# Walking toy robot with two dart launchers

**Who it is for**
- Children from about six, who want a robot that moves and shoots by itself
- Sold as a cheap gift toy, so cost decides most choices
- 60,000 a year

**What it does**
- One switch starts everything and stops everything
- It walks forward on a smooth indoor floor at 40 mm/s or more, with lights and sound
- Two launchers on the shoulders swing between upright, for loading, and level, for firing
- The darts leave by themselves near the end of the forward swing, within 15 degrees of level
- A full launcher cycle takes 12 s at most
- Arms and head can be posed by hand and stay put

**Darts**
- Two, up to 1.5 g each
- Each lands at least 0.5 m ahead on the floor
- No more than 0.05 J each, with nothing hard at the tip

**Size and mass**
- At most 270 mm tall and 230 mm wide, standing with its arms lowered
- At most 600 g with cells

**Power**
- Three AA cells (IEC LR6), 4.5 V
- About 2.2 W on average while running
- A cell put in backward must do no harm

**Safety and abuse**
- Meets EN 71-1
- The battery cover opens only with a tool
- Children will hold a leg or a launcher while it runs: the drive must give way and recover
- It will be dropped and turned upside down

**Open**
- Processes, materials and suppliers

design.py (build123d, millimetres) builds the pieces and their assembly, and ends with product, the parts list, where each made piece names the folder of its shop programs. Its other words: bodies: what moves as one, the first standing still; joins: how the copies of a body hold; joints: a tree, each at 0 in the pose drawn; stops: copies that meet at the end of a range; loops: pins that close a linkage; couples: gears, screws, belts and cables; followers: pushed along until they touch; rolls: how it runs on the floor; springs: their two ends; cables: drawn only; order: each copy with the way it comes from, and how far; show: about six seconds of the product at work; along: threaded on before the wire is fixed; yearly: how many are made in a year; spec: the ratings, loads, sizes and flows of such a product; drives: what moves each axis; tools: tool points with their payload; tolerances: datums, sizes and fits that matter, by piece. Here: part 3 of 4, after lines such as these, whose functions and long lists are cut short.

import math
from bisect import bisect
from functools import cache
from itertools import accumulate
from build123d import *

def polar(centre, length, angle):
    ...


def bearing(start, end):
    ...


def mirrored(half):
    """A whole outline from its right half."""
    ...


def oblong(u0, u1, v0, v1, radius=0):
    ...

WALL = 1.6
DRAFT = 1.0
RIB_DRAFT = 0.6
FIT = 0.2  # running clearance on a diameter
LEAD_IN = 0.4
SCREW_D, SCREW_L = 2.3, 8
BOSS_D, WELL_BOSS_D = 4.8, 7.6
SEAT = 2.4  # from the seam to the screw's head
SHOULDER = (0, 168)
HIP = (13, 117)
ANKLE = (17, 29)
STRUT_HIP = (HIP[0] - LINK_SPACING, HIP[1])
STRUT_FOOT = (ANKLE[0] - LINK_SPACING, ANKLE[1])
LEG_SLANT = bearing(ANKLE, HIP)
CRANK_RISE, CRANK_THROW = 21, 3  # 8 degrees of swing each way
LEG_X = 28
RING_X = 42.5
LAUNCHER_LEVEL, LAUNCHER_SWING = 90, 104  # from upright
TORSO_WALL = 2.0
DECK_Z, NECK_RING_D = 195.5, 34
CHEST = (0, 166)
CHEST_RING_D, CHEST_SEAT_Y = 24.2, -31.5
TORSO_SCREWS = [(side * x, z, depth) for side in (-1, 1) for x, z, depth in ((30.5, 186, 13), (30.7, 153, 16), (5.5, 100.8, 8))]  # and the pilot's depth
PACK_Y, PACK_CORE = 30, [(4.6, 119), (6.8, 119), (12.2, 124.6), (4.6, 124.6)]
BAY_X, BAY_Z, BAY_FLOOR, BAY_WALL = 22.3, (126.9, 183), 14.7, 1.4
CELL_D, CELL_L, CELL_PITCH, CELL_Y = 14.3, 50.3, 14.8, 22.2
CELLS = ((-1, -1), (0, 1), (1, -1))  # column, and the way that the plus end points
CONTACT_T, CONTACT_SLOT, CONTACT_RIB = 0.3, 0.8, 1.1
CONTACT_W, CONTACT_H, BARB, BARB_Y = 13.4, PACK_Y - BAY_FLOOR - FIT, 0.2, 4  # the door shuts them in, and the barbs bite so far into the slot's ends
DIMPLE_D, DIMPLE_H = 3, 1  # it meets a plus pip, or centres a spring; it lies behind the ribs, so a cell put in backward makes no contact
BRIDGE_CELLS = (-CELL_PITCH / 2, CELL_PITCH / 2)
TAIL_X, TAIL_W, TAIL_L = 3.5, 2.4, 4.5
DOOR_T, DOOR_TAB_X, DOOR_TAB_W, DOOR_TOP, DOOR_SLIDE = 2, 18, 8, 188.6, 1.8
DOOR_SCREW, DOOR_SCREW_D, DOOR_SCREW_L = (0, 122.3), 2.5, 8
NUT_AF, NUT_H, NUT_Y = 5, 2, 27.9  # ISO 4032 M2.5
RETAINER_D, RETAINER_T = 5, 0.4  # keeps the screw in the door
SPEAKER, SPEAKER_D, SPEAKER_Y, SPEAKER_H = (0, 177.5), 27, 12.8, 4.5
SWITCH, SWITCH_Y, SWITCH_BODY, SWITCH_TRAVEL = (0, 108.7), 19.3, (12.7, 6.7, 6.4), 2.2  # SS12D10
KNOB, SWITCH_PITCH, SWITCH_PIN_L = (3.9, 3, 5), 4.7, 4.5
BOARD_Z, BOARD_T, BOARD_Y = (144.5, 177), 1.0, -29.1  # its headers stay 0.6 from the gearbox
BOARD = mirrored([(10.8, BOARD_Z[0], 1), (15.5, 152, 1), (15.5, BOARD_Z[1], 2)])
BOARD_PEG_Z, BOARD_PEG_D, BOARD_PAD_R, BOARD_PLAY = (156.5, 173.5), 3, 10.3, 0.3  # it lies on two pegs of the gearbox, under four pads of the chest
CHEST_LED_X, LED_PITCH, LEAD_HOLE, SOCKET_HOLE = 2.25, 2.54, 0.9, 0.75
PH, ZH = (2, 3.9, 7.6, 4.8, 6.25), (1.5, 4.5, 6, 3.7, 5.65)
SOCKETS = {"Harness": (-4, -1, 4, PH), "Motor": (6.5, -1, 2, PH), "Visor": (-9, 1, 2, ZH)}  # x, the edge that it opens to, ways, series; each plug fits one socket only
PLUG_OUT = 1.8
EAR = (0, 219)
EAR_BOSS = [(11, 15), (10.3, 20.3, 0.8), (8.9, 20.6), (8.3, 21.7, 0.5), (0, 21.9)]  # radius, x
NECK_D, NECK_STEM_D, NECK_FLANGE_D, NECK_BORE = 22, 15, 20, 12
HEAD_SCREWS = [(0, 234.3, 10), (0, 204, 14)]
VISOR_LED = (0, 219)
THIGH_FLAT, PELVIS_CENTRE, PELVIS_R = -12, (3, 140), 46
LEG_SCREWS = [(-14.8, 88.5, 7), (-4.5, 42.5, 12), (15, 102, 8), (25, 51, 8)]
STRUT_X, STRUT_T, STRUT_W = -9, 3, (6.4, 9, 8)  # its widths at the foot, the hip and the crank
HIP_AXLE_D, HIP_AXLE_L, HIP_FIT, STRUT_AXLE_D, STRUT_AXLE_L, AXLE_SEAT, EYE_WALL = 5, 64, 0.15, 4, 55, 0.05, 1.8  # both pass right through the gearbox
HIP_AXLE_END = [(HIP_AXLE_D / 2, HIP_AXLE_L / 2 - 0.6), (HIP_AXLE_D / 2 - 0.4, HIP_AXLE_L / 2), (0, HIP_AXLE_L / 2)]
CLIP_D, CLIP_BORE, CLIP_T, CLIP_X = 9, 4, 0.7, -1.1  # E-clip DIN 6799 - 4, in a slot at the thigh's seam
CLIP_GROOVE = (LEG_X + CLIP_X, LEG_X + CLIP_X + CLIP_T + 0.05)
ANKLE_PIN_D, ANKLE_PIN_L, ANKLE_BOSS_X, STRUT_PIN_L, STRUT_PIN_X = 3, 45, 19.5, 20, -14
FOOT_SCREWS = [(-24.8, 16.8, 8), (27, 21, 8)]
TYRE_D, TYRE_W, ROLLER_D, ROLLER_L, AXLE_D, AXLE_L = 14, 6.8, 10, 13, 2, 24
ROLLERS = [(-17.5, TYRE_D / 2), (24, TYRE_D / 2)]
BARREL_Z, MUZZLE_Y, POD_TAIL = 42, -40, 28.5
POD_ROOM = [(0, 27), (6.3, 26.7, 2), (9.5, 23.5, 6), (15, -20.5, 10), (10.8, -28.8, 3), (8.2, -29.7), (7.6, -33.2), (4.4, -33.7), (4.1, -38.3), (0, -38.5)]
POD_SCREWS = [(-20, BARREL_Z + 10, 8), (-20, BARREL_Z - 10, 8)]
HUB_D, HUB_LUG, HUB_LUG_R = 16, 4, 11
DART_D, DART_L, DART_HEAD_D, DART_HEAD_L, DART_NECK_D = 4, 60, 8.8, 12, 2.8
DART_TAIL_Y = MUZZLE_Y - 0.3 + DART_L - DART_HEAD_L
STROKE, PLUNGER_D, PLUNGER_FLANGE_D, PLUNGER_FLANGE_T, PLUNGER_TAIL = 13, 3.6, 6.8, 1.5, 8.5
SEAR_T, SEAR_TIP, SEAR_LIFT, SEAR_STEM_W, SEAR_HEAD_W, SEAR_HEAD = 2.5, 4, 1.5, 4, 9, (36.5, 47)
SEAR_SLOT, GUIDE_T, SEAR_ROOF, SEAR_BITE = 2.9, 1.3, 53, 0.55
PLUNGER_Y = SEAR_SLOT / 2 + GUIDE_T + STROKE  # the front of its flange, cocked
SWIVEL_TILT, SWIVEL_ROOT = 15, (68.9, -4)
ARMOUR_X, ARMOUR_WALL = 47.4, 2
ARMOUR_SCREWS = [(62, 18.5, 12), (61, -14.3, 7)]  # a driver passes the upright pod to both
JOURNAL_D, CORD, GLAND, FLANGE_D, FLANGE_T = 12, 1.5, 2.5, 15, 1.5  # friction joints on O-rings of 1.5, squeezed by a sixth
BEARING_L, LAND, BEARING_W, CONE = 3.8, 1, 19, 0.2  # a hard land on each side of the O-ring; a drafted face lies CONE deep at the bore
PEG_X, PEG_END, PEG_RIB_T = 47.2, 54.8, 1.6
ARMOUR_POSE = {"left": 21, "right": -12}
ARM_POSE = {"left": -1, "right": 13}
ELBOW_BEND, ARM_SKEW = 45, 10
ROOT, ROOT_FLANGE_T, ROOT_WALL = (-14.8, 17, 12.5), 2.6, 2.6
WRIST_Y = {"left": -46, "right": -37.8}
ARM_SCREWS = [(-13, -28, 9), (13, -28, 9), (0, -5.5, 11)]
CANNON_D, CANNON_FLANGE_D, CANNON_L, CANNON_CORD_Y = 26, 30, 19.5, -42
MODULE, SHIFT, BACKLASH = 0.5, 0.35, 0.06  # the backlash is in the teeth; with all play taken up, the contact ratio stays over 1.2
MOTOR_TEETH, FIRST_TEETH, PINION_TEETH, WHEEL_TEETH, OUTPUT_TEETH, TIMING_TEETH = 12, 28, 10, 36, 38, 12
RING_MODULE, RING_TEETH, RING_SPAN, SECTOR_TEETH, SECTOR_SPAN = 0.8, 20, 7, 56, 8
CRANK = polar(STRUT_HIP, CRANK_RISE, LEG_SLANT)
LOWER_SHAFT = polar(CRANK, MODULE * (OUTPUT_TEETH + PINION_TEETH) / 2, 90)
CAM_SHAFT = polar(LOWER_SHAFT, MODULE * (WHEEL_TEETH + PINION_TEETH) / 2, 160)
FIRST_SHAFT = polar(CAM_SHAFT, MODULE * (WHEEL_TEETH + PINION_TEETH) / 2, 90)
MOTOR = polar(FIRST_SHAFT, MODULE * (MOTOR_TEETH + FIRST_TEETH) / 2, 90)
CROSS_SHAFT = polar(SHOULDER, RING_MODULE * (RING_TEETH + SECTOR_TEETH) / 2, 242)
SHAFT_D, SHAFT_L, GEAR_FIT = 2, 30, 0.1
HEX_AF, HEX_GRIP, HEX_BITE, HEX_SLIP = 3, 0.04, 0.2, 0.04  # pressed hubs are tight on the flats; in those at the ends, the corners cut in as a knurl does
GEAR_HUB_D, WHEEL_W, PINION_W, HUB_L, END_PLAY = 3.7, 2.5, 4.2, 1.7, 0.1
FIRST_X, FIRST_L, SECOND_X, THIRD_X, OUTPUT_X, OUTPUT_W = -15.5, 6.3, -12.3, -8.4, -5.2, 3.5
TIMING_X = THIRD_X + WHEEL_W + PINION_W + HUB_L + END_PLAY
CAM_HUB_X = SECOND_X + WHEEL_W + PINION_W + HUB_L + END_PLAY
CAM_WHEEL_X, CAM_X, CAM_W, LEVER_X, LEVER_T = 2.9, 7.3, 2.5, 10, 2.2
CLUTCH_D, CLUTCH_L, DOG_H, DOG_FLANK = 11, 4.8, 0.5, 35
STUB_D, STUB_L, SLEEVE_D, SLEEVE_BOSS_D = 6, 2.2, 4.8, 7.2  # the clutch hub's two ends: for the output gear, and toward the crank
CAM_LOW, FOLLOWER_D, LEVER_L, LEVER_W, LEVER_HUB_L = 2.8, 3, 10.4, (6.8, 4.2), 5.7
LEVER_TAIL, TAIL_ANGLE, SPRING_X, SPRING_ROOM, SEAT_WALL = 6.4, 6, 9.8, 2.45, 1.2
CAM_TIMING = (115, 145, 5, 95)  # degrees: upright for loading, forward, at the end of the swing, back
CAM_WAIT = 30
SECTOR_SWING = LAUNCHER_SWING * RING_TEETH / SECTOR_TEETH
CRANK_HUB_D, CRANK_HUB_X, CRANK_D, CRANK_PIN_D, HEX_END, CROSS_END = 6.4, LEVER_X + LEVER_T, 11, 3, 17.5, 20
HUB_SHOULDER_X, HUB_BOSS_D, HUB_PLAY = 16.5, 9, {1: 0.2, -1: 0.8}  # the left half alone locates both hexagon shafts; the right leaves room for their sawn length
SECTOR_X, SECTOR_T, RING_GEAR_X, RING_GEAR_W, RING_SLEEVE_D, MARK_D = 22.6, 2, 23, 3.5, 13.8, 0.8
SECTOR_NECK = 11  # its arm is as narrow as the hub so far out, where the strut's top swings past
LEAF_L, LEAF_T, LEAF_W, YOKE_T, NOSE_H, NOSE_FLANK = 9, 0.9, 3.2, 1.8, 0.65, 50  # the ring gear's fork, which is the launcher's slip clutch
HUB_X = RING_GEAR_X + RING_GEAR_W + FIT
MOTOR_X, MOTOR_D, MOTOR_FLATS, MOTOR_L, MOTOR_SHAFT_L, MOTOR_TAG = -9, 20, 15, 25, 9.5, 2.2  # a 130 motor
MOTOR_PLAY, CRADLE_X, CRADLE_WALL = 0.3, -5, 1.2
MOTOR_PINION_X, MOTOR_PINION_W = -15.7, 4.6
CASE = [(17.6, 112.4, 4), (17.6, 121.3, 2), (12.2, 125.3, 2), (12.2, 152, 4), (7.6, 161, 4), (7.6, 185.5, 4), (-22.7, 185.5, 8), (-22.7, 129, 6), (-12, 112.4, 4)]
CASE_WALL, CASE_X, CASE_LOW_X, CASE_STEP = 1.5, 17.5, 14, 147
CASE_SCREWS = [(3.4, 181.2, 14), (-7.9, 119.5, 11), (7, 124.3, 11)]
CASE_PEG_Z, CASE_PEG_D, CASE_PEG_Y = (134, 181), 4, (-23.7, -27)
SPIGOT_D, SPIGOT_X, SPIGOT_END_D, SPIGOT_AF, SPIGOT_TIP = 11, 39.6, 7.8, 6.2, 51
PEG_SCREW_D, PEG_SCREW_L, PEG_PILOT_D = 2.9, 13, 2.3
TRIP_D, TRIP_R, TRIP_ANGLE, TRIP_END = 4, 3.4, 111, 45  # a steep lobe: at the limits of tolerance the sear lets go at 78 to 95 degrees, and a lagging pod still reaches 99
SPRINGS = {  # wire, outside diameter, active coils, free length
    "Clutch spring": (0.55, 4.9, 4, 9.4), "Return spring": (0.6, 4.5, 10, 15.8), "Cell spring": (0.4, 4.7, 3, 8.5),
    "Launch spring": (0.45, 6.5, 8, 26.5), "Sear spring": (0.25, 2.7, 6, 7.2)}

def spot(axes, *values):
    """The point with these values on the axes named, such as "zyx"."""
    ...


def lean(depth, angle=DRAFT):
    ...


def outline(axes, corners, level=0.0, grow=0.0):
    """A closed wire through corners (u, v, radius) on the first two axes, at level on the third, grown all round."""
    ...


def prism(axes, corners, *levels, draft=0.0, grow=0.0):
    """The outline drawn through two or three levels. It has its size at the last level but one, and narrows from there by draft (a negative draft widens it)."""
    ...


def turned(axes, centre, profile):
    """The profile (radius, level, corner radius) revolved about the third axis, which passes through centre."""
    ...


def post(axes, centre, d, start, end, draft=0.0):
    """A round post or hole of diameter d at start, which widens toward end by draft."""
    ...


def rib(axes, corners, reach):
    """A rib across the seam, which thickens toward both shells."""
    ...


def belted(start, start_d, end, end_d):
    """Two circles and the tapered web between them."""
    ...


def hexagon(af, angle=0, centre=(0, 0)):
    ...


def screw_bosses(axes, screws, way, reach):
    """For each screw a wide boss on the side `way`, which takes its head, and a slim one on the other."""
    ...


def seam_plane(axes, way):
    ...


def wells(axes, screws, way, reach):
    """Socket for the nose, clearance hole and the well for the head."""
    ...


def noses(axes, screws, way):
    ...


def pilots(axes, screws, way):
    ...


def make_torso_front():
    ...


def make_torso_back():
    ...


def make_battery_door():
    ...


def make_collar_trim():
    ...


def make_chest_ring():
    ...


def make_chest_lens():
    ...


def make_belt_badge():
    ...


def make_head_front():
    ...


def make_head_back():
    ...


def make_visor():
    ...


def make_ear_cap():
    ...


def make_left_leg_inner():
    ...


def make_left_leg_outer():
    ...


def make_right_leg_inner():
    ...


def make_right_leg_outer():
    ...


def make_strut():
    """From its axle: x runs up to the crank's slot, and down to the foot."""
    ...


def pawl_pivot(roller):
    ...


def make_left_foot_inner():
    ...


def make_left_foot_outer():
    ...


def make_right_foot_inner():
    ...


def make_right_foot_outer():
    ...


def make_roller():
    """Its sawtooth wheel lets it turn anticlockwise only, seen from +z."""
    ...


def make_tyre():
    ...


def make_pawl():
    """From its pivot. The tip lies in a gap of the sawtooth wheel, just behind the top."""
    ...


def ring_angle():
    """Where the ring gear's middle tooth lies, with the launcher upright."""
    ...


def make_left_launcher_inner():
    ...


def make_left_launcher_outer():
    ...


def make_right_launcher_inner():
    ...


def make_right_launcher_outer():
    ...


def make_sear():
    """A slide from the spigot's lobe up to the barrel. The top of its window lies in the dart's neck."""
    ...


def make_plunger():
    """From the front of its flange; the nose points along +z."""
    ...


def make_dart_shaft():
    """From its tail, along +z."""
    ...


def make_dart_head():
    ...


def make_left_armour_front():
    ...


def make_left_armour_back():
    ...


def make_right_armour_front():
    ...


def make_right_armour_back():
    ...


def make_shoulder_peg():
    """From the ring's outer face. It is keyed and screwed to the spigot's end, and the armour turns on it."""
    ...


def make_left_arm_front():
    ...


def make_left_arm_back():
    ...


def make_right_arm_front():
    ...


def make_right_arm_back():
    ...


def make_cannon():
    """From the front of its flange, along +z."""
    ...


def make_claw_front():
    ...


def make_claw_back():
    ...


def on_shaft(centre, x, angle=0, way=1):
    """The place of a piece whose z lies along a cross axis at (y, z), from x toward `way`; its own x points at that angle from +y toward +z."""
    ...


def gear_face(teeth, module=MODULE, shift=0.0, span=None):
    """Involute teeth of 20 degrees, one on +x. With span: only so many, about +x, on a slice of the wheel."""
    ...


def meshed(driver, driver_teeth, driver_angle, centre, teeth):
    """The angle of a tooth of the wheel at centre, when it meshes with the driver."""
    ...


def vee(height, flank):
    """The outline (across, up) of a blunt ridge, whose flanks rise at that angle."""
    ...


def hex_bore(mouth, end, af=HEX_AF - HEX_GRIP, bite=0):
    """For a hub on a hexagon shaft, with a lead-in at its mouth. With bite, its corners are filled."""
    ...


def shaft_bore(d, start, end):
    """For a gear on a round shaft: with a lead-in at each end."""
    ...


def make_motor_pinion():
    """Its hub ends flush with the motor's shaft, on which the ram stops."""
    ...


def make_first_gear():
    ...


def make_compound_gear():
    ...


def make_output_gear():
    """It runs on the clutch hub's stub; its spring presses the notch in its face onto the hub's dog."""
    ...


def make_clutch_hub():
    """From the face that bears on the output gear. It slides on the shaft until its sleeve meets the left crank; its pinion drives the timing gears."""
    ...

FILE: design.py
def follower_at(lift):
    """The centre of the lever's pin, when it has risen by that share of its stroke."""
    reach = math.dist(CROSS_SHAFT, CAM_SHAFT)
    low = math.degrees(math.acos((reach ** 2 + LEVER_L ** 2 - (CAM_LOW + FOLLOWER_D / 2) ** 2) / (2 * reach * LEVER_L)))
    return polar(CROSS_SHAFT, LEVER_L, bearing(CROSS_SHAFT, CAM_SHAFT) - low - lift * SECTOR_SWING)


def sector_angle():
    return bearing(CROSS_SHAFT, SHOULDER) + SECTOR_SWING / 2


def gear_angles():
    """How each wheel stands, with the cranks upright."""
    angles = {"crank": LEG_SLANT}
    angles["third"] = meshed(CRANK, OUTPUT_TEETH, LEG_SLANT, LOWER_SHAFT, PINION_TEETH)
    angles["second"] = meshed(LOWER_SHAFT, WHEEL_TEETH, angles["third"], CAM_SHAFT, PINION_TEETH)
    angles["first"] = meshed(CAM_SHAFT, WHEEL_TEETH, angles["second"], FIRST_SHAFT, PINION_TEETH)
    angles["motor"] = meshed(FIRST_SHAFT, FIRST_TEETH, angles["first"], MOTOR, MOTOR_TEETH)
    angles["timing"] = meshed(CRANK, TIMING_TEETH, LEG_SLANT, LOWER_SHAFT, WHEEL_TEETH)
    angles["cam"] = meshed(LOWER_SHAFT, PINION_TEETH, angles["timing"], CAM_SHAFT, WHEEL_TEETH)
    return angles

def cam_face():
    """The cam turns anticlockwise. As drawn, the loading dwell has CAM_WAIT degrees still to run."""
    upright, forward, rest, back = CAM_TIMING

    def touch(turn, lift):
        pin = follower_at(lift)
        return Vector(*polar((0, 0), math.dist(CAM_SHAFT, pin), bearing(CAM_SHAFT, pin) - gear_angles()["cam"] - CAM_WAIT - turn))

    def flank(start, sweep, lift):
        path = lambda t: touch(start + sweep * t, lift(t))
        return [path(k / 12) - (path(k / 12 + 1e-3) - path(k / 12 - 1e-3)).normalized().rotate(Axis.Z, 90) * FOLLOWER_D / 2 for k in range(13)]

    rise = flank(0, forward, lambda t: (1 - math.cos(math.pi * t)) / 2)
    fall = flank(forward + rest, back, lambda t: (1 + math.cos(math.pi * t)) / 2)
    return Face(Wire([Edge.make_spline(rise), Edge.make_three_point_arc(rise[-1], rise[-1].rotate(Axis.Z, -rest / 2), fall[0]),
                      Edge.make_spline(fall), Edge.make_three_point_arc(fall[-1], fall[-1].rotate(Axis.Z, -upright / 2), rise[0])]))


def make_cam_wheel():
    width = CAM_X - CAM_WHEEL_X
    with BuildPart() as wheel:
        extrude(gear_face(WHEEL_TEETH, shift=-SHIFT), amount=width, dir=(0, 0, 1))
        extrude(Pos(0, 0, width) * cam_face(), amount=CAM_W, dir=(0, 0, 1))
        add(post("xyz", (0, 0), MODULE * WHEEL_TEETH - 4.6, width - 1.4, 0, DRAFT), mode=Mode.SUBTRACT)
        add(post("xyz", (0, 0), GEAR_HUB_D, CAM_HUB_X - CAM_WHEEL_X, width - 1, RIB_DRAFT))
        add(shaft_bore(SHAFT_D + GEAR_FIT, CAM_HUB_X - CAM_WHEEL_X, width + CAM_W), mode=Mode.SUBTRACT)
    return wheel.part


def make_cam_lever():
    """Its x lies as the sectors' middle, and it is pressed on until it meets the left one. One arm has the pin that rides on the cam;
    the other has a pocket for the return spring, whose end rocks on a ridge."""
    pin = polar((0, 0), LEVER_L, bearing(CROSS_SHAFT, follower_at(0)) - sector_angle())
    tail, floor = Rot(0, 0, TAIL_ANGLE - sector_angle()), SPRING_X - SPRING_ROOM - LEVER_X
    pocket = [(LEVER_TAIL + u, v) for u, v in mirrored([(SPRING_ROOM + 0.6, -2.5), (SPRING_ROOM, 0.9), (0, 0)])]
    with BuildPart() as lever:
        extrude(belted((0, 0), LEVER_W[0], pin, LEVER_W[1]), amount=LEVER_T, dir=(0, 0, 1))
        add(tail * prism("xyz", oblong(1, LEVER_TAIL + SPRING_ROOM + 1.3, -1.4, 2.5, 0.6), floor - SEAT_WALL, LEVER_T))
        add(tail * prism("xyz", pocket, floor, LEVER_T + 1), mode=Mode.SUBTRACT)
        add(post("xyz", (0, 0), CRANK_HUB_D, -LEVER_HUB_L, 0, DRAFT))
        add(post("xyz", pin, FOLLOWER_D, CAM_X + 0.2 - LEVER_X, 0))
        add(hex_bore(LEVER_T, -LEVER_HUB_L), mode=Mode.SUBTRACT)
    return lever.part


def journal(length):
    """The hub of a crank or sector, from inside the case's wall; its shoulder lies outside, over the case's boss."""
    shoulder, r = HUB_SHOULDER_X - CRANK_HUB_X, CRANK_HUB_D / 2
    return turned("xyz", (0, 0), [(0, 0), (r - 0.3, 0), (r, 0.3), (r, shoulder), (r + 0.5, shoulder), (r + 0.5 + lean(length - shoulder), length), (0, length)])


def make_crank():
    face = LEG_X + STRUT_X - 0.3 - CRANK_HUB_X
    with BuildPart() as crank:
        add(journal(face - 1))
        add(post("xyz", (0, 0), CRANK_D, HUB_SHOULDER_X - CRANK_HUB_X, face))
        add(turned("xyz", (CRANK_THROW, 0), [(0, face - 1), (CRANK_PIN_D / 2, face - 1), (CRANK_PIN_D / 2, face + STRUT_T + 0.4), (CRANK_PIN_D / 2 - 0.6, face + STRUT_T + 1.2), (0, face + STRUT_T + 1.2)]))
        add(hex_bore(0, HEX_END - CRANK_HUB_X, bite=HEX_BITE), mode=Mode.SUBTRACT)
    return crank.part


def timing_marks(radius, teeth, face):
    """Dots at the ring gear's two outer teeth, or at the sector's gaps that take them."""
    return [post("xyz", polar((0, 0), radius, way * (RING_SPAN - 1) * 180 / teeth), MARK_D, face - 0.3, face + 0.1) for way in (-1, 1)]


def make_sector():
    web, face = SECTOR_X - CRANK_HUB_X, RING_GEAR_X + RING_GEAR_W - CRANK_HUB_X
    pitch = RING_MODULE * SECTOR_TEETH / 2
    arm = [(1, CRANK_HUB_D / 2), (SECTOR_NECK, CRANK_HUB_D / 2, 6), polar((0, 0), pitch - 2.5, 20)]
    with BuildPart() as sector:
        extrude(Pos(0, 0, web) * gear_face(SECTOR_TEETH, RING_MODULE, span=SECTOR_SPAN), amount=face - web, dir=(0, 0, 1))
        add(post("xyz", (0, 0), 2 * pitch - 6, web - 1, web + 5), mode=Mode.SUBTRACT)
        add(prism("xyz", [*((u, -v, *r) for u, v, *r in arm), (pitch - 2.5, 0), *reversed(arm)], web, web + SECTOR_T))
        add(journal(web))
        add(post("xyz", (0, 0), CRANK_HUB_D + 1, web, web + SECTOR_T, -30))  # clears the chest's wall
        add(hex_bore(0, CROSS_END - CRANK_HUB_X, bite=HEX_BITE), mode=Mode.SUBTRACT)
        add(post("xyz", (0, 0), 2.5, 5, web + SECTOR_T + 1, DRAFT), mode=Mode.SUBTRACT)
        add(timing_marks(pitch - 2, SECTOR_TEETH, face), mode=Mode.SUBTRACT)
    return sector.part


def leaf_nose():
    """The nose of the fork's leaf on +y, where it lies in the launcher's hub."""
    return [(u, HUB_D / 2 + 0.1 - v) for u, v in vee(NOSE_H + 0.1, NOSE_FLANK)]


def make_ring_gear():
    """It turns on the spigot, with its middle tooth on +x. The two leaves of its fork lie in notches of the launcher's hub, and ride out at 40 mN m."""
    foot, low, inner = CASE_X + FIT - RING_GEAR_X, HUB_X - RING_GEAR_X, HUB_D / 2 + 0.1
    fork = [(-LEAF_L - YOKE_T, inner + LEAF_T, 2), (1.5, inner + LEAF_T), (1.5, inner), (-LEAF_L, inner, 0.8)]
    with BuildPart() as gear:
        add(prism("xyz", fork + [(u, -v, *r) for u, v, *r in reversed(fork)], low, low + LEAF_W))
        add([prism("xyz", [(u, way * v) for u, v in leaf_nose()], low, low + LEAF_W) for way in (-1, 1)])
        add(prism("xyz", oblong(-LEAF_L - YOKE_T, -3, -4.5, 4.5), RING_GEAR_W - 2, RING_GEAR_W))
        add(prism("xyz", oblong(-LEAF_L - YOKE_T, -LEAF_L, -4.5, 4.5), RING_GEAR_W, low))
        add(post("xyz", (0, 0), RING_SLEEVE_D, foot, RING_GEAR_W, RIB_DRAFT))
        extrude(gear_face(RING_TEETH, RING_MODULE, span=RING_SPAN), amount=RING_GEAR_W, dir=(0, 0, 1))
        add(post("xyz", (0, 0), SPIGOT_D + FIT + 2 * lean(SPIGOT_X - HUB_X, RIB_DRAFT), low, foot - 1, RIB_DRAFT), mode=Mode.SUBTRACT)
        add(timing_marks(RING_MODULE * (RING_TEETH - 2) / 2, RING_TEETH, RING_GEAR_W), mode=Mode.SUBTRACT)
    return gear.part


def round_motor(grow, start, end):
    """The outline of the motor's can, grown all round at start; it widens toward end."""
    y, z = MOTOR
    flats = oblong(y - MOTOR_D, y + MOTOR_D, z - MOTOR_FLATS / 2, z + MOTOR_FLATS / 2)
    return post("yzx", MOTOR, MOTOR_D + 2 * grow, start, end, RIB_DRAFT) & prism("yzx", flats, start, end, draft=-RIB_DRAFT, grow=grow)


def mouth(centre, d, face, way):
    """The lead-in of a cross bore, in a face that looks along `way`."""
    return turned("yzx", centre, [(0, face - way * (LEAD_IN + 0.2)), (d / 2 - 0.2, face - way * (LEAD_IN + 0.2)), (d / 2 + LEAD_IN + 0.1, face + way * 0.1), (0, face + way * 0.1)])


def seam_peg(z, d, shoulder_d, root, shoulder, end):
    """A peg on the case's front, half of which is on each half."""
    return turned("xzy", (0, z), [(0, root), (shoulder_d / 2, root), (shoulder_d / 2, shoulder), (d / 2, shoulder), (d / 2, end + LEAD_IN), (d / 2 - LEAD_IN, end), (0, end)])


def case_half(way):
    """What both halves share: the dished shell, the spigot, the bosses of hubs and hip axles, and half of each peg."""
    at = lambda x: way * x
    inner, low, hip_face, hub_face = CASE_X - CASE_WALL, CASE_LOW_X - CASE_WALL, LEG_X + THIGH_FLAT - FIT, HUB_SHOULDER_X - HUB_PLAY[way]
    root, tip, axles = SPIGOT_D / 2 + lean(SPIGOT_X - CASE_X, RIB_DRAFT), SPIGOT_X - WALL, ((HIP, HIP_AXLE_D), (STRUT_HIP, STRUT_AXLE_D))
    spigot = [(0, at(inner)), (root, at(inner)), (SPIGOT_D / 2, at(SPIGOT_X)), (SPIGOT_END_D / 2 + 0.04, at(SPIGOT_X)), (SPIGOT_END_D / 2 - 0.04, at(PEG_X)), (0, at(PEG_X))]
    hollow = [(0, at(inner - 1)), (root - WALL, at(inner - 1)), (SPIGOT_D / 2 - WALL, at(tip), 1), (0, at(tip))]
    behind_switch = SWITCH_Y - SWITCH_BODY[2] - FIT
    with BuildPart() as room:
        add(prism("yzx", CASE, -way, at(inner), draft=RIB_DRAFT, grow=-CASE_WALL))
        add(prism("yzx", oblong(-40, 40, 100, CASE_STEP + CASE_WALL), at(low), at(20), draft=-DRAFT), mode=Mode.SUBTRACT)
        add(screw_bosses("yzx", CASE_SCREWS, -1, 18), mode=Mode.SUBTRACT)
        add(rib("yzx", oblong(CASE_SCREWS[0][0] - 1, 10, CASE_SCREWS[0][1] - 1, 190), 18), mode=Mode.SUBTRACT)  # ties the top boss into its corner
        if way < 0:  # and the wide rear boss into the wall
            y, z = CASE_SCREWS[2][:2]
            add(rib("yzx", oblong(y, y + 6, z, z + WELL_BOSS_D / 2 - 0.2), 18), mode=Mode.SUBTRACT)
        add([post("yzx", centre, d + 2 * EYE_WALL, at(9), at(15), RIB_DRAFT) for centre, d in axles], mode=Mode.SUBTRACT)
    with BuildPart() as half:
        add(prism("yzx", CASE, 0, at(CASE_X), draft=RIB_DRAFT))
        add(prism("yzx", oblong(-40, 40, 100, CASE_STEP), at(CASE_LOW_X), at(20), draft=-DRAFT), mode=Mode.SUBTRACT)
        add([seam_peg(z, CASE_PEG_D, CASE_PEG_D + 2, -19, *CASE_PEG_Y) for z in CASE_PEG_Z])
        add([seam_peg(z, BOARD_PEG_D, BOARD_PEG_D + 2, -22, BOARD_Y + BOARD_T, BOARD_Y - 0.8) for z in BOARD_PEG_Z])
        # A tube backs the door's nut, and a rib the switch
        add(post("xzy", DOOR_SCREW, NUT_AF - 0.3, CASE[2][0], NUT_Y - NUT_H - FIT))
        add(post("xzy", DOOR_SCREW, DOOR_SCREW_D + 0.4, CASE[0][0] + 1, NUT_Y), mode=Mode.SUBTRACT)
        add(prism("yzx", oblong(behind_switch - 2.5, behind_switch, SWITCH[1] + 1.3, CASE[0][1] + 1, 0.5), 0, at(SWITCH_BODY[0] / 2), draft=RIB_DRAFT))
        split(bisect_by=seam_plane("yzx", way))
        add(room.part, mode=Mode.SUBTRACT)
        add([post("yzx", centre, d + 3, at(hip_face), at(CASE_LOW_X - 1)) for centre, d in axles])
        add([post("yzx", shaft, HUB_BOSS_D, at(hub_face), at(CASE_LOW_X - 1), DRAFT) for shaft in (CRANK, CROSS_SHAFT)])
        add(turned("yzx", SHOULDER, spigot))
        add(post("yzx", polar(SHOULDER, TRIP_R, TRIP_ANGLE), TRIP_D, at(TRIP_END), at(SPIGOT_X - 1), RIB_DRAFT))  # the lobe that lifts the sear
        add(prism("yzx", hexagon(SPIGOT_AF, centre=SHOULDER), at(PEG_X - 0.5), at(SPIGOT_TIP), draft=RIB_DRAFT))
        add(turned("yzx", SHOULDER, hollow), mode=Mode.SUBTRACT)
        add(post("yzx", SHOULDER, PEG_PILOT_D - 0.15, at(tip - 1), at(SPIGOT_TIP), RIB_DRAFT), mode=Mode.SUBTRACT)
        for centre, d in axles:
            add(post("yzx", centre, d + AXLE_SEAT, at(hip_face), at(8), RIB_DRAFT), mode=Mode.SUBTRACT)
            add([mouth(centre, d + AXLE_SEAT, at(hip_face), way), mouth(centre, d + FIT, at(9), -way)], mode=Mode.SUBTRACT)
        for shaft in (CRANK, CROSS_SHAFT):
            add(post("yzx", shaft, CRANK_HUB_D + GEAR_FIT, at(CRANK_HUB_X - 2 * FIT), at(20), RIB_DRAFT), mode=Mode.SUBTRACT)
            add(mouth(shaft, CRANK_HUB_D + GEAR_FIT - LEAD_IN, at(hub_face), way), mode=Mode.SUBTRACT)
    return half.part


def shaft_boss(centre, face, wall):
    return post("yzx", centre, GEAR_HUB_D, face, wall, RIB_DRAFT)


def shaft_seat(centre, face, floor):
    """A blind hole for a gear's shaft, with a lead-in."""
    way = math.copysign(1, face - floor)
    return post("yzx", centre, SHAFT_D, floor, face + way, RIB_DRAFT) + mouth(centre, SHAFT_D, face, way)


def make_gearbox_left():
    inner, low = CASE_X - CASE_WALL, CASE_LOW_X - CASE_WALL
    seats = ((LOWER_SHAFT, TIMING_X + WHEEL_W + PINION_W + HUB_L + END_PLAY, SHAFT_L / 2 + 0.3), (CAM_SHAFT, CAM_X + CAM_W + END_PLAY, SHAFT_L / 2 + 0.3),
             (FIRST_SHAFT, CAM_X + CAM_W + 0.4, SHAFT_L - CASE_X + 0.3))
    thrust = OUTPUT_X + OUTPUT_W + CLUTCH_L + FIT
    with BuildPart() as half:
        add(case_half(1))
        add(noses("yzx", CASE_SCREWS, -1))
        add(pilots("yzx", CASE_SCREWS, -1), mode=Mode.SUBTRACT)
        add([shaft_boss(centre, face, inner + 0.5) for centre, face, floor in seats])
        y, z = FIRST_SHAFT
        add(prism("yzx", oblong(y - 1.2, y + 1.2, z + 1.3, z + 2.25), FIRST_X + FIRST_L + END_PLAY, inner + 0.5, draft=-RIB_DRAFT))  # holds the first gear in its place
        add([shaft_seat(*seat) for seat in seats], mode=Mode.SUBTRACT)
        # The clutch hub's pinion bears on this boss, and the left crank on the one outside
        add(post("yzx", CRANK, SLEEVE_BOSS_D, thrust, low, RIB_DRAFT))
        add(post("yzx", CRANK, SLEEVE_D + 2 * FIT, CRANK_HUB_X, 0, RIB_DRAFT), mode=Mode.SUBTRACT)
        add(post("yzx", CRANK, CRANK_HUB_D + GEAR_FIT, CRANK_HUB_X - 2 * FIT, low + 1, RIB_DRAFT), mode=Mode.SUBTRACT)
        seat, wide = FITTED["Return spring"], SPRING_ROOM + SEAT_WALL
        cup = [at_return_spring(*p) for p in mirrored([(SPRING_ROOM, seat + 0.05), (SPRING_ROOM, seat - 2.5), (wide, seat - 2.5), (wide, seat + CASE_WALL)])]
        add(prism("yzx", cup, SPRING_X - SPRING_ROOM, CASE_LOW_X - 1, draft=-RIB_DRAFT))
        # The motor's pocket, the hole for its end cap and the window for its tags
        add(round_motor(CRADLE_WALL, 3, inner))
        add(round_motor(0.05, inner, 0), mode=Mode.SUBTRACT)
        add(prism("yzx", oblong(-4.6, 1, SHOULDER[1] - 3, SHOULDER[1] + 4.6), inner, 0, draft=-RIB_DRAFT), mode=Mode.SUBTRACT)  # lets the spigot's core out
        add(post("yzx", MOTOR, 10.2, inner - 1, CASE_X + 1), mode=Mode.SUBTRACT)
        add(prism("yzx", oblong(MOTOR[0] - 4.5, MOTOR[0] + 4.5, MOTOR[1] + 5, 190), inner - 0.5, -1, draft=-DRAFT), mode=Mode.SUBTRACT)
    return half.part


def make_gearbox_right():
    inner, (y, z) = CASE_X - CASE_WALL, MOTOR
    seats = ((LOWER_SHAFT, THIRD_X - END_PLAY, -SHAFT_L / 2 - 0.3), (CAM_SHAFT, SECOND_X - END_PLAY, -SHAFT_L / 2 - 0.3), (FIRST_SHAFT, FIRST_X - END_PLAY, -CASE_X - 0.1))
    wrap = [(y - 11.5, z - 5.5), (y - 7.5, z - 5.5), (y + 8, z - 2.7), (y + 13, z - 2.7), (y + 13, z + 9.3), (y - 11.5, z + 9.3)]  # clear of the first gear and of the spigot's core
    with BuildPart() as cradle:  # it holds the motor's can at the pinion's end
        add(round_motor(CRADLE_WALL, CRADLE_X, -inner - 0.5))
        add(post("yzx", CASE_SCREWS[0][:2], WELL_BOSS_D + 2 * CRADLE_WALL, CRADLE_X, -inner - 0.5, RIB_DRAFT))
        add(prism("yzx", wrap, CRADLE_X, -inner - 0.5, draft=-RIB_DRAFT), mode=Mode.INTERSECT)
        add(round_motor(0.05 - lean(MOTOR_X + inner + 1, RIB_DRAFT), -inner - 1, 0), mode=Mode.SUBTRACT)
        add(mouth(MOTOR, MOTOR_D + FIT, CRADLE_X, 1) & round_motor(0.7, CRADLE_X - 1, 0), mode=Mode.SUBTRACT)
    with BuildPart() as half:
        add(case_half(-1))
        add(cradle.part)
        add([post("yzx", (y + side * 7, z + 1), 3, MOTOR_X - MOTOR_PLAY, -inner - 0.5, DRAFT) for side in (-1, 1)])  # they keep the motor in its pocket
        add(post("yzx", MOTOR, GEAR_HUB_D + 1, -10, -20), mode=Mode.SUBTRACT)
        add(wells("yzx", CASE_SCREWS, -1, 19), mode=Mode.SUBTRACT)
        add([shaft_boss(centre, face, -inner - 0.5) for centre, face, floor in seats])
        add(post("yzx", FIRST_SHAFT, GEAR_HUB_D, -CASE_X - 1.1, -inner - 0.6, 5 * DRAFT))
        add([shaft_seat(*seat) for seat in seats], mode=Mode.SUBTRACT)
        add(post("yzx", at_return_spring(-1.2, FITTED["Return spring"] - 0.8), 2.8, SPRING_X - SPRING_ROOM - 0.1, 1 - CASE_LOW_X, RIB_DRAFT))  # closes the return spring's cup
    return half.part


def hex_shaft(length):
    with BuildPart() as shaft:
        with BuildSketch():
            RegularPolygon(HEX_AF / 2, 6, major_radius=False)
        extrude(amount=length / 2, both=True)
    return shaft.part


def make_crank_shaft():
    return hex_shaft(2 * HEX_END)


def make_cross_shaft():
    return hex_shaft(2 * CROSS_END)


def make_hip_axle():
    """From its middle. It passes through the gearbox and both halves of each thigh; its grooves take E-clips DIN 6799 - 4."""
    r, (start, end) = HIP_AXLE_D / 2, CLIP_GROOVE
    half = [(r, start), (CLIP_BORE / 2, start), (CLIP_BORE / 2, end), (r, end), *HIP_AXLE_END]
    with BuildPart() as axle:
        with BuildSketch(Plane.XZ):
            Polygon(*((x, -z) for x, z in reversed(half)), *half, align=None)
        revolve(axis=Axis.Z)
    return axle.part


def pin(d, length):
    with BuildPart() as rod:
        Cylinder(d / 2, length, align=(Align.CENTER, Align.CENTER, Align.MIN))
        chamfer(rod.edges().filter_by(GeomType.CIRCLE), d / 10)
    return rod.part


def at_return_spring(across, down):
    """A place (y, z) from the ridge on the lever's tail: across the spring, and down along it."""
    up = TAIL_ANGLE - SECTOR_SWING / 2 + 90
    return polar(polar(polar(CROSS_SHAFT, LEVER_TAIL, TAIL_ANGLE), -down, up), across, up - 90)


FITTED = {"Clutch spring": OUTPUT_X + CRANK_HUB_X, "Return spring": 13, "Cell spring": BAY_Z[1] - BAY_Z[0] - CELL_L - 2 * CONTACT_T - DIMPLE_H,
          "Launch spring": POD_ROOM[1][1] - PLUNGER_Y - PLUNGER_FLANGE_T, "Sear spring": SEAR_ROOF - SEAR_HEAD[1]}


def spring(name):
    wire, outer = SPRINGS[name][:2]
    with BuildPart() as coil:
        with BuildSketch():
            Circle(outer / 2)
            Circle(outer / 2 - wire, mode=Mode.SUBTRACT)
        extrude(amount=FITTED[name])
    return coil.part


def make_clutch_spring():
    return spring("Clutch spring")


def make_cell_spring():
    return spring("Cell spring")


def make_return_spring():
    return spring("Return spring")


def make_launch_spring():
    return spring("Launch spring")


def make_sear_spring():
    return spring("Sear spring")


# ---------------------------------------------------------------- contacts and board

def contact_outline(cells, tail):
    edge = cells[-1] + CONTACT_W / 2
    side = [(edge - BARB, 0, 0.5), (edge - BARB, BARB_Y - 2), (edge + BARB, BARB_Y), (edge - BARB, BARB_Y + 0.3), (edge - BARB, CONTACT_H, 0.5)]
    tag = [(-TAIL_X + way * TAIL_W / 2, y, 0.3) for way, y in ((-1, 0), (-1, -TAIL_L), (1, -TAIL_L), (1, 0))]
    return [*(tag if tail else []), *mirrored(side)]


def dimple(x, level):
    return post("xyz", (x, CELL_Y - BAY_FLOOR), DIMPLE_D, level + DIMPLE_H, level, 45)


def contact(cells, tail):
    """A plate in x and y, which stands on the bay's floor (y = 0), with a dimple for each cell."""
    with BuildPart() as plate:
        extrude(Face(outline("xyz", contact_outline(cells, tail))), amount=CONTACT_T, dir=(0, 0, 1))
        add([dimple(x, CONTACT_T) for x in cells])
        add([dimple(x, 0) for x in cells], mode=Mode.SUBTRACT)
    return plate.part


def make_end_contact():
    return contact([0], True)


def make_bridge_contact():
    return contact(BRIDGE_CELLS, False)


def on_board(x, z):
    """A place on the board, whose x runs toward the robot's right and whose parts face backward."""
    return (-x, z - CHEST[1])


def pin_row(name):
    """The pins of a header, from its middle."""
    ways, series = SOCKETS[name][2:]
    return [(k - (ways - 1) / 2) * series[0] for k in range(ways)]


def socket_pins(name):
    x, edge, ways, series = SOCKETS[name]
    return [on_board(x + u, BOARD_Z[edge > 0] - edge * series[4]) for u in pin_row(name)]


def led_pins(side):
    return [on_board(side * CHEST_LED_X, CHEST[1] + k * LED_PITCH / 2) for k in (-1, 1)]


def make_board():
    with BuildPart() as board:
        with BuildSketch():
            add(Face(outline("xyz", [(*on_board(x, z), radius) for x, z, radius in BOARD])))
            with Locations([on_board(0, z) for z in BOARD_PEG_Z]):
                Circle((BOARD_PEG_D + FIT) / 2, mode=Mode.SUBTRACT)
            with Locations(socket_pins("Harness") + socket_pins("Motor")):
                Circle(SOCKET_HOLE / 2, mode=Mode.SUBTRACT)
            with Locations(led_pins(-1) + led_pins(1)):
                Circle(LEAD_HOLE / 2, mode=Mode.SUBTRACT)
        extrude(amount=BOARD_T, dir=(0, 0, 1))
    return board.part


# ---------------------------------------------------------------- bought parts

ON_FLOOR = (Align.CENTER, Align.CENTER, Align.MIN)


def tapping_screw(d, length):
    head, height = 0.95 * d, 0.83 * d
    with BuildPart() as screw:
        add(turned("xyz", (0, 0), [(0, -length), (0.1 * d, -length), (d / 2, 0.8 * d - length), (d / 2, 0), (head, 0), (head, 0.48 * d), (0.65 * d, height), (0, height)]))
        with Locations((0, 0, height)):
            Box(head, 0.5, 1.6, mode=Mode.SUBTRACT)
            Box(0.5, head, 1.6, mode=Mode.SUBTRACT)
    return screw.part


def make_screw():
    return tapping_screw(SCREW_D, SCREW_L)


def make_peg_screw():
    return tapping_screw(PEG_SCREW_D, PEG_SCREW_L)


def make_e_clip():
    """It opens toward -x."""
    with BuildPart() as clip:
        with BuildSketch():
            Circle(CLIP_D / 2)
            Circle(CLIP_BORE / 2, mode=Mode.SUBTRACT)
            Rectangle(CLIP_D, 0.8 * CLIP_BORE, align=(Align.MAX, Align.CENTER), mode=Mode.SUBTRACT)
        extrude(amount=CLIP_T)
    return clip.part


def make_door_screw():  # ISO 7045
    r = DOOR_SCREW_D / 2
    with BuildPart() as screw:
        add(turned("xyz", (0, 0), [(0, -DOOR_SCREW_L), (r - 0.3, -DOOR_SCREW_L), (r, 0.3 - DOOR_SCREW_L), (r, 0), (2 * r, 0), (2 * r, 0.94), (1.45, 2.1), (0, 2.1)]))
        with Locations((0, 0, 2.1)):
            Box(2.4, 0.5, 1.8, mode=Mode.SUBTRACT)
            Box(0.5, 2.4, 1.8, mode=Mode.SUBTRACT)
    return screw.part


def make_door_nut():
    with BuildPart() as nut:
        with BuildSketch():
            RegularPolygon(NUT_AF / 2, 6, major_radius=False)
            Circle(DOOR_SCREW_D / 2, mode=Mode.SUBTRACT)
        extrude(amount=NUT_H)
    return nut.part


def make_retainer():
    with BuildPart() as washer:
        Cylinder(RETAINER_D / 2, RETAINER_T, align=ON_FLOOR)
        Hole(DOOR_SCREW_D / 2)
    return washer.part


def o_ring(bore):
    with BuildPart() as ring:
        Torus((bore + CORD) / 2, CORD / 2)
    return ring.part


def make_cell():
    r = CELL_D / 2
    with BuildPart() as cell:
        add(turned("xyz", (0, 0), [(0, 0), (r - 0.4, 0), (r, 0.5), (r, CELL_L - 1.7), (r - 0.4, CELL_L - 1.2), (2.55, CELL_L - 1.2), (2.55, CELL_L), (0, CELL_L)]))
    return cell.part


def make_motor_can():
    """From its front face; the shaft leaves along +z, and the tags stand on +y."""
    with BuildPart() as can:
        with BuildSketch():
            Circle(MOTOR_D / 2)
            Rectangle(MOTOR_D, MOTOR_FLATS, mode=Mode.INTERSECT)
        extrude(amount=-MOTOR_L)
        add([post("xyz", (0, 0), 10, -MOTOR_L - 2, 0), post("xyz", (0, 0), 6, 0, 1.6)])
        with Locations([(x, MOTOR_FLATS / 2 + 1.5, 2.5 - MOTOR_L) for x in (-MOTOR_TAG, MOTOR_TAG)]):
            Box(1.6, 3, 0.4)
        add(post("xyz", (0, 0), SHAFT_D + 0.04, -MOTOR_L, 2), mode=Mode.SUBTRACT)
    return can.part


def make_motor_shaft():
    with BuildPart() as shaft:
        add(post("xyz", (0, 0), SHAFT_D, 0.1 - MOTOR_L, MOTOR_SHAFT_L))
    return shaft.part


def make_capacitor():
    """A ceramic disc, whose leads lie on the motor's tags."""
    with BuildPart() as disc:
        add(turned("xyz", (0, 0), [(0, -0.9), (2, -0.9, 0.7), (2, 0.9, 0.7), (0, 0.9)]))
        add([prism("xyz", oblong(x - 0.25, x + 0.25, 0, 5), -0.25, 0.25) for x in (-MOTOR_TAG + 0.5, MOTOR_TAG - 0.5)])
    return disc.part


def make_speaker():
    """From its rim; the magnet lies along +z."""
    r = SPEAKER_D / 2
    with BuildPart() as speaker:
        add(turned("xyz", (0, 0), [(0, 0.8), (r - 1.5, 0.5), (r - 1.5, 0), (r, 0), (r, 2), (r - 3, 2.6), (7, 2.8), (7, SPEAKER_H), (0, SPEAKER_H)]))
    return speaker.part


def make_switch_body():
    """From its face; the knob stands along +z."""
    with BuildPart() as switch:
        Box(*SWITCH_BODY, align=(Align.CENTER, Align.CENTER, Align.MAX))
        with Locations([(k * SWITCH_PITCH, 0, -SWITCH_BODY[2] - SWITCH_PIN_L) for k in (-1, 0, 1)]):
            Box(0.8, 1.3, SWITCH_PIN_L, align=ON_FLOOR)
        Box(SWITCH_TRAVEL + KNOB[0], KNOB[1] + 0.1, 4, mode=Mode.SUBTRACT)
    return switch.part


def make_switch_knob():
    with BuildPart() as knob:
        with Locations((0, 0, -1.95)):
            Box(*KNOB[:2], KNOB[2] + 1.95, align=ON_FLOOR)
    return knob.part


def lamp(d, height):
    with BuildPart() as led:
        add(turned("xyz", (0, 0), [(0, 0), (d / 2 + 0.4, 0), (d / 2 + 0.4, 1), (d / 2, 1), (d / 2, height, d / 2 - 0.1), (0, height)]))
        with Locations([(x, 0, -1.25) for x in (-LED_PITCH / 2, LED_PITCH / 2)]):
            Box(0.5, 0.5, 2.5)
    return led.part


def plug_body(name, end, grow=0.0):
    """With its key."""
    pitch, sides, depth, height, _ = SOCKETS[name][3]
    half, key = pin_row(name)[-1] + sides / 2 - 0.55, pin_row(name)[-1]
    return prism("xzy", mirrored([(half, 0.5), (half, height - 1.1), (key, height - 1.1), (key, height - 0.4)]), 2.6 - depth, end, grow=grow)


def socket(name):
    """From the board's edge, where it opens toward +y. The tails of the PH are cropped 1.2 beyond the board; the ZH is soldered to its face."""
    series = SOCKETS[name][3]
    pitch, sides, depth, height, pins = series
    with BuildPart() as header:
        Box(2 * pin_row(name)[-1] + sides, depth, height, align=(Align.CENTER, Align.MAX, Align.MIN))
        add(plug_body(name, 1), mode=Mode.SUBTRACT)
        if series == PH:
            with Locations([(x, -pins, 0) for x in pin_row(name)]):
                Box(0.5, 0.5, BOARD_T + 1.2, align=(Align.CENTER, Align.CENTER, Align.MAX))
    return header.part


def plug(name):
    with BuildPart() as housing:
        add(plug_body(name, PLUG_OUT, 0.01))
    return housing.part


# ---------------------------------------------------------------- places

SIDES = {"left": 1, "right": -1}
ANGLES = gear_angles()
UP, DOWN, FORWARD, BACKWARD = (0, 0, 1), (0, 0, -1), (0, -1, 0), (0, 1, 0)


def facing(origin, z_dir, x_dir=None):
    return Location(Plane(origin, x_dir=x_dir, z_dir=z_dir))


def across(x):
    return (x, 0, 0)


def leg_place(side):
    return Pos(SIDES[side] * LEG_X, 0, 0)


def launcher_place(side):
    return Pos(SIDES[side] * RING_X, *SHOULDER) * Rot(-LAUNCHER_LEVEL, 0, 0)


def barrel_place(side, y, way=FORWARD):
    return launcher_place(side) * facing((0, y, BARREL_Z), way)


def armour_place(side):
    return Pos(0, *SHOULDER) * Rot(ARMOUR_POSE[side], 0, 0)


def swivel_place(side):
    s = SIDES[side]
    return armour_place(side) * Pos(s * SWIVEL_ROOT[0], 0, SWIVEL_ROOT[1]) * Rot(0, s * SWIVEL_TILT, 0)


def arm_place(side):
    s = SIDES[side]
    return swivel_place(side) * Rot(ARM_POSE[side] + ELBOW_BEND, 0, 0) * Rot(0, 0, s * ARM_SKEW) * Pos(-s * ROOT[0], -ROOT[1], -ROOT[2])


def wrist_place(side):
    return arm_place(side) * Pos(0, WRIST_Y[side], 0)


def toward(place, way):
    """A direction of a placed piece, in the robot's frame."""
    return tuple(round(v, 5) for v in (place * Pos(*way)).position - place.position)


def point(place, local=(0, 0, 0)):
    return tuple(round(v, 3) for v in (place * Pos(*local)).position)


def screw_places(place, axes, screws, way):
    return [place * facing(spot(axes, *s[:2], way * SEAT), spot(axes, 0, 0, way)) for s in screws]


def contact_place(x, end):
    """Against the lower (1) or upper (-1) end of the bay."""
    level = BAY_Z[end < 0]
    return facing((x, BAY_FLOOR, level), (0, 0, end), (end, 0, 0))


def cell_place(column, way, lift=0):
    """On the contact at the cell's minus end."""
    return facing((column * CELL_PITCH, CELL_Y, BAY_Z[way < 0] + way * (CONTACT_T + lift)), (0, 0, way))


def socket_place(name):
    x, edge = SOCKETS[name][:2]
    return facing((x, BOARD_Y + BOARD_T, BOARD_Z[edge > 0]), BACKWARD, (-edge, 0, 0))

RETURN_SPRING = [(SPRING_X, *at_return_spring(0, down)) for down in (0, FITTED["Return spring"])]
MOTOR_PLACE = on_shaft(MOTOR, MOTOR_X, 180, -1)
SCREW_PLACES = {
    "torso": screw_places(Pos(), "xzy", TORSO_SCREWS, 1),
    "head": screw_places(Pos(), "xzy", HEAD_SCREWS, 1),
    "gearbox": screw_places(Pos(), "yzx", CASE_SCREWS, -1),
    **{f"{side} leg": screw_places(leg_place(side), "yzx", LEG_SCREWS, -s) for side, s in SIDES.items()},
    **{f"{side} foot": screw_places(leg_place(side), "yzx", FOOT_SCREWS, -s) for side, s in SIDES.items()},
    **{f"{side} launcher": screw_places(launcher_place(side), "yzx", POD_SCREWS, -s) for side, s in SIDES.items()},
    **{f"{side} armour": screw_places(armour_place(side), "xzy", [(s * x, z) for x, z, _ in ARMOUR_SCREWS], 1) for side, s in SIDES.items()},
    **{f"{side} arm": screw_places(arm_place(side), "xyz", ARM_SCREWS, -1) for side in SIDES}}
ROLLER_PLACES = [(s * LEG_X, roller) for s in SIDES.values() for roller in ROLLERS]

if __name__ == "__main__":
    screw, peg_screw, compound, e_clip, cell = make_screw(), make_peg_screw(), make_compound_gear(), make_e_clip(), make_cell()
    ear_cap, strut, roller, tyre, pawl, ankle_pin = make_ear_cap(), make_strut(), make_roller(), make_tyre(), make_pawl(), pin(ANKLE_PIN_D, ANKLE_PIN_L)
    crank, sector, ring_gear, cell_spring, peg = make_crank(), make_sector(), make_ring_gear(), make_cell_spring(), make_shoulder_peg()
    sear, plunger, dart_shaft, dart_head = make_sear(), make_plunger(), make_dart_shaft(), make_dart_head()
    launch_spring, sear_spring, end_contact, bridge_contact = make_launch_spring(), make_sear_spring(), make_end_contact(), make_bridge_contact()
    small_ring, gear_shaft, axle, strut_pin = o_ring(JOURNAL_D), pin(SHAFT_D, SHAFT_L), pin(AXLE_D, AXLE_L), pin(ANKLE_PIN_D, STRUT_PIN_L)
    assembly = Compound(children=[
        Pos() * make_torso_front(),  # Torso front-1
        Pos() * make_torso_back(),  # Torso back-1
        Pos() * make_battery_door(),  # Battery door-1
        Pos() * make_collar_trim(),  # Collar trim-1
        Pos() * make_chest_ring(),  # Chest ring-1
        facing((CHEST[0], CHEST_SEAT_Y, CHEST[1]), FORWARD) * make_chest_lens(),  # Chest lens-1
        Pos() * make_belt_badge(),  # Belt badge-1
        Pos() * make_head_front(),  # Head front-1
        Pos() * make_head_back(),  # Head back-1
        Pos() * make_visor(),  # Visor-1
        *[facing((s * EAR_BOSS[-1][1], *EAR), across(s)) * ear_cap for s in SIDES.values()],  # Ear cap
        leg_place("left") * make_left_leg_inner(),  # Left leg inner-1
        leg_place("left") * make_left_leg_outer(),  # Left leg outer-1
        leg_place("left") * make_left_foot_inner(),  # Left foot inner-1
        leg_place("left") * make_left_foot_outer(),  # Left foot outer-1
        leg_place("right") * make_right_leg_inner(),  # Right leg inner-1
        leg_place("right") * make_right_leg_outer(),  # Right leg outer-1
        leg_place("right") * make_right_foot_inner(),  # Right foot inner-1
        leg_place("right") * make_right_foot_outer(),  # Right foot outer-1
        *[on_shaft(STRUT_HIP, s * (LEG_X + STRUT_X), LEG_SLANT, s) * strut for s in SIDES.values()],  # Strut
        on_shaft(HIP, 0) * make_hip_axle(),  # Hip axle-1
        *[on_shaft(HIP, s * (LEG_X + CLIP_X), 90, s) * e_clip for s in SIDES.values()],  # E-clip
        on_shaft(STRUT_HIP, -STRUT_AXLE_L / 2) * pin(STRUT_AXLE_D, STRUT_AXLE_L),  # Strut axle-1
        *[on_shaft(ANKLE, s * LEG_X - ANKLE_PIN_L / 2) * ankle_pin for s in SIDES.values()],  # Ankle pin
        *[on_shaft(STRUT_FOOT, s * (LEG_X + STRUT_PIN_X), 0, s) * strut_pin for s in SIDES.values()],  # Strut pin
        *[on_shaft(centre, x) * roller for x, centre in ROLLER_PLACES],  # Roller
        *[on_shaft(centre, x) * tyre for x, centre in ROLLER_PLACES],  # Tyre
        *[on_shaft(centre, x - AXLE_L / 2) * axle for x, centre in ROLLER_PLACES],  # Roller axle
        *[on_shaft(pawl_pivot(centre), x) * pawl for x, centre in ROLLER_PLACES],  # Pawl
        launcher_place("left") * make_left_launcher_inner(),  # Left launcher inner-1
        launcher_place("left") * make_left_launcher_outer(),  # Left launcher outer-1
        launcher_place("right") * make_right_launcher_inner(),  # Right launcher inner-1
        launcher_place("right") * make_right_launcher_outer(),  # Right launcher outer-1
        *[launcher_place(side) * sear for side in SIDES],  # Sear
        *[launcher_place(side) * Pos(0, 0, SEAR_HEAD[1]) * sear_spring for side in SIDES],  # Sear spring
        *[barrel_place(side, PLUNGER_Y) * plunger for side in SIDES],  # Plunger
        *[barrel_place(side, PLUNGER_Y + PLUNGER_FLANGE_T, BACKWARD) * launch_spring for side in SIDES],  # Launch spring
        *[barrel_place(side, DART_TAIL_Y) * dart_shaft for side in SIDES],  # Dart shaft
        *[barrel_place(side, DART_TAIL_Y - DART_L + DART_HEAD_L) * dart_head for side in SIDES],  # Dart head
        *[on_shaft(SHOULDER, s * PEG_X, 0, s) * peg for s in SIDES.values()],  # Shoulder peg
        *[on_shaft(SHOULDER, s * PEG_END, 0, s) * peg_screw for s in SIDES.values()],  # Peg screw
        armour_place("left") * make_left_armour_front(),  # Left armour front-1
        armour_place("left") * make_left_armour_back(),  # Left armour back-1
        armour_place("right") * make_right_armour_front(),  # Right armour front-1
        armour_place("right") * make_right_armour_back(),  # Right armour back-1
        arm_place("left") * make_left_arm_front(),  # Left arm front-1
        arm_place("left") * make_left_arm_back(),  # Left arm back-1
        arm_place("right") * make_right_arm_front(),  # Right arm front-1
        arm_place("right") * make_right_arm_back(),  # Right arm back-1
        wrist_place("left") * make_claw_front(),  # Claw front-1
        wrist_place("left") * make_claw_back(),  # Claw back-1
        wrist_place("right") * Rot(90, 0, 0) * make_cannon(),  # Cannon-1
        *[on_shaft(SHOULDER, s * (ARMOUR_X + BEARING_L / 2)) * small_ring for s in SIDES.values()],  # Friction ring
        *[swivel_place(side) * on_shaft((0, 0), -s * (CONE + BEARING_L / 2)) * small_ring for side, s in SIDES.items()],  # Friction ring
        wrist_place("left") * facing((0, CONE + BEARING_L / 2, 0), FORWARD) * small_ring,  # Friction ring
        Pos(0, 0, DECK_Z - TORSO_WALL / 2) * o_ring(NECK_STEM_D),  # Neck ring-1
        arm_place("right") * facing((0, CANNON_CORD_Y, 0), FORWARD) * o_ring(CANNON_D),  # Cannon ring-1
        Pos() * make_gearbox_left(),  # Gearbox left-1
        Pos() * make_gearbox_right(),  # Gearbox right-1
        MOTOR_PLACE * make_motor_can(),  # Motor-1
        MOTOR_PLACE * make_motor_shaft(),  # Motor shaft-1
        MOTOR_PLACE * facing((0, MOTOR_FLATS / 2 + 1.3, 7.7 - MOTOR_L), BACKWARD, (1, 0, 0)) * make_capacitor(),  # Motor capacitor-1
        on_shaft(MOTOR, MOTOR_PINION_X, ANGLES["motor"]) * make_motor_pinion(),  # Motor pinion-1
        on_shaft(FIRST_SHAFT, FIRST_X, ANGLES["first"]) * make_first_gear(),  # First gear-1
        on_shaft(CAM_SHAFT, SECOND_X, ANGLES["second"]) * compound,  # Compound gear-1
        on_shaft(LOWER_SHAFT, THIRD_X, ANGLES["third"]) * compound,  # Compound gear-2
        on_shaft(LOWER_SHAFT, TIMING_X, ANGLES["timing"]) * compound,  # Compound gear-3
        *[on_shaft(centre, x) * gear_shaft for centre, x in ((FIRST_SHAFT, -CASE_X), (CAM_SHAFT, -SHAFT_L / 2), (LOWER_SHAFT, -SHAFT_L / 2))],  # Gear shaft
        on_shaft(CRANK, OUTPUT_X, LEG_SLANT) * make_output_gear(),  # Output gear-1
        on_shaft(CRANK, OUTPUT_X + OUTPUT_W, LEG_SLANT) * make_clutch_hub(),  # Clutch hub-1
        on_shaft(CRANK, -CRANK_HUB_X) * make_clutch_spring(),  # Clutch spring-1
        on_shaft(CRANK, 0, LEG_SLANT) * make_crank_shaft(),  # Crank shaft-1
        *[on_shaft(CRANK, s * CRANK_HUB_X, LEG_SLANT + 90 - 90 * s, s) * crank for s in SIDES.values()],  # Crank
        on_shaft(CAM_SHAFT, CAM_WHEEL_X, ANGLES["cam"]) * make_cam_wheel(),  # Cam wheel-1
        on_shaft(CROSS_SHAFT, LEVER_X, sector_angle()) * make_cam_lever(),  # Cam lever-1
        on_shaft(CROSS_SHAFT, 0, sector_angle()) * make_cross_shaft(),  # Cross shaft-1
        facing(RETURN_SPRING[0], Vector(RETURN_SPRING[1]) - Vector(RETURN_SPRING[0])) * make_return_spring(),  # Return spring-1
        *[on_shaft(CROSS_SHAFT, s * CRANK_HUB_X, sector_angle(), s) * sector for s in SIDES.values()],  # Sector
        *[on_shaft(SHOULDER, s * RING_GEAR_X, ring_angle(), s) * ring_gear for s in SIDES.values()],  # Ring gear
        *[contact_place(-end * CELL_PITCH, end) * end_contact for end in (1, -1)],  # End contact
        *[contact_place(end * CELL_PITCH / 2, end) * bridge_contact for end in (1, -1)],  # Bridge contact
        *[cell_place(*place) * cell_spring for place in CELLS],  # Cell spring
        *[cell_place(*place, FITTED["Cell spring"]) * cell for place in CELLS],  # Cell
        facing((DOOR_SCREW[0], PACK_Y + DOOR_T, DOOR_SCREW[1]), BACKWARD) * make_door_screw(),  # Door screw-1
        facing((DOOR_SCREW[0], PACK_Y - 0.1, DOOR_SCREW[1]), FORWARD) * make_retainer(),  # Retaining washer-1
        facing((DOOR_SCREW[0], NUT_Y, DOOR_SCREW[1]), FORWARD, (1, 0, 0)) * make_door_nut(),  # Door nut-1
        facing((SPEAKER[0], SPEAKER_Y, SPEAKER[1]), FORWARD) * make_speaker(),  # Speaker-1
        facing((SWITCH[0], SWITCH_Y, SWITCH[1]), BACKWARD, (1, 0, 0)) * make_switch_body(),  # Switch-1
        facing((SWITCH[0] + SWITCH_TRAVEL / 2, SWITCH_Y, SWITCH[1]), BACKWARD, (1, 0, 0)) * make_switch_knob(),  # Switch knob-1
        facing((CHEST[0], BOARD_Y, CHEST[1]), BACKWARD, (-1, 0, 0)) * make_board(),  # Board-1
        facing((-CHEST_LED_X, BOARD_Y, CHEST[1]), FORWARD, UP) * lamp(3, 5.2),  # Red lamp-1
        facing((CHEST_LED_X, BOARD_Y, CHEST[1]), FORWARD, UP) * lamp(3, 5.2),  # Blue lamp-1
        facing((VISOR_LED[0], 2, VISOR_LED[1]), FORWARD, (1, 0, 0)) * lamp(5, 8.6),  # Visor lamp-1
        socket_place("Harness") * socket("Harness"),  # Harness socket-1
        socket_place("Harness") * plug("Harness"),  # Harness plug-1
        socket_place("Motor") * socket("Motor"),  # Motor socket-1
        socket_place("Motor") * plug("Motor"),  # Motor plug-1
        socket_place("Visor") * socket("Visor"),  # Visor socket-1
        socket_place("Visor") * plug("Visor"),  # Visor plug-1
        *[place * screw for places in SCREW_PLACES.values() for place in places],  # Screw
    ])
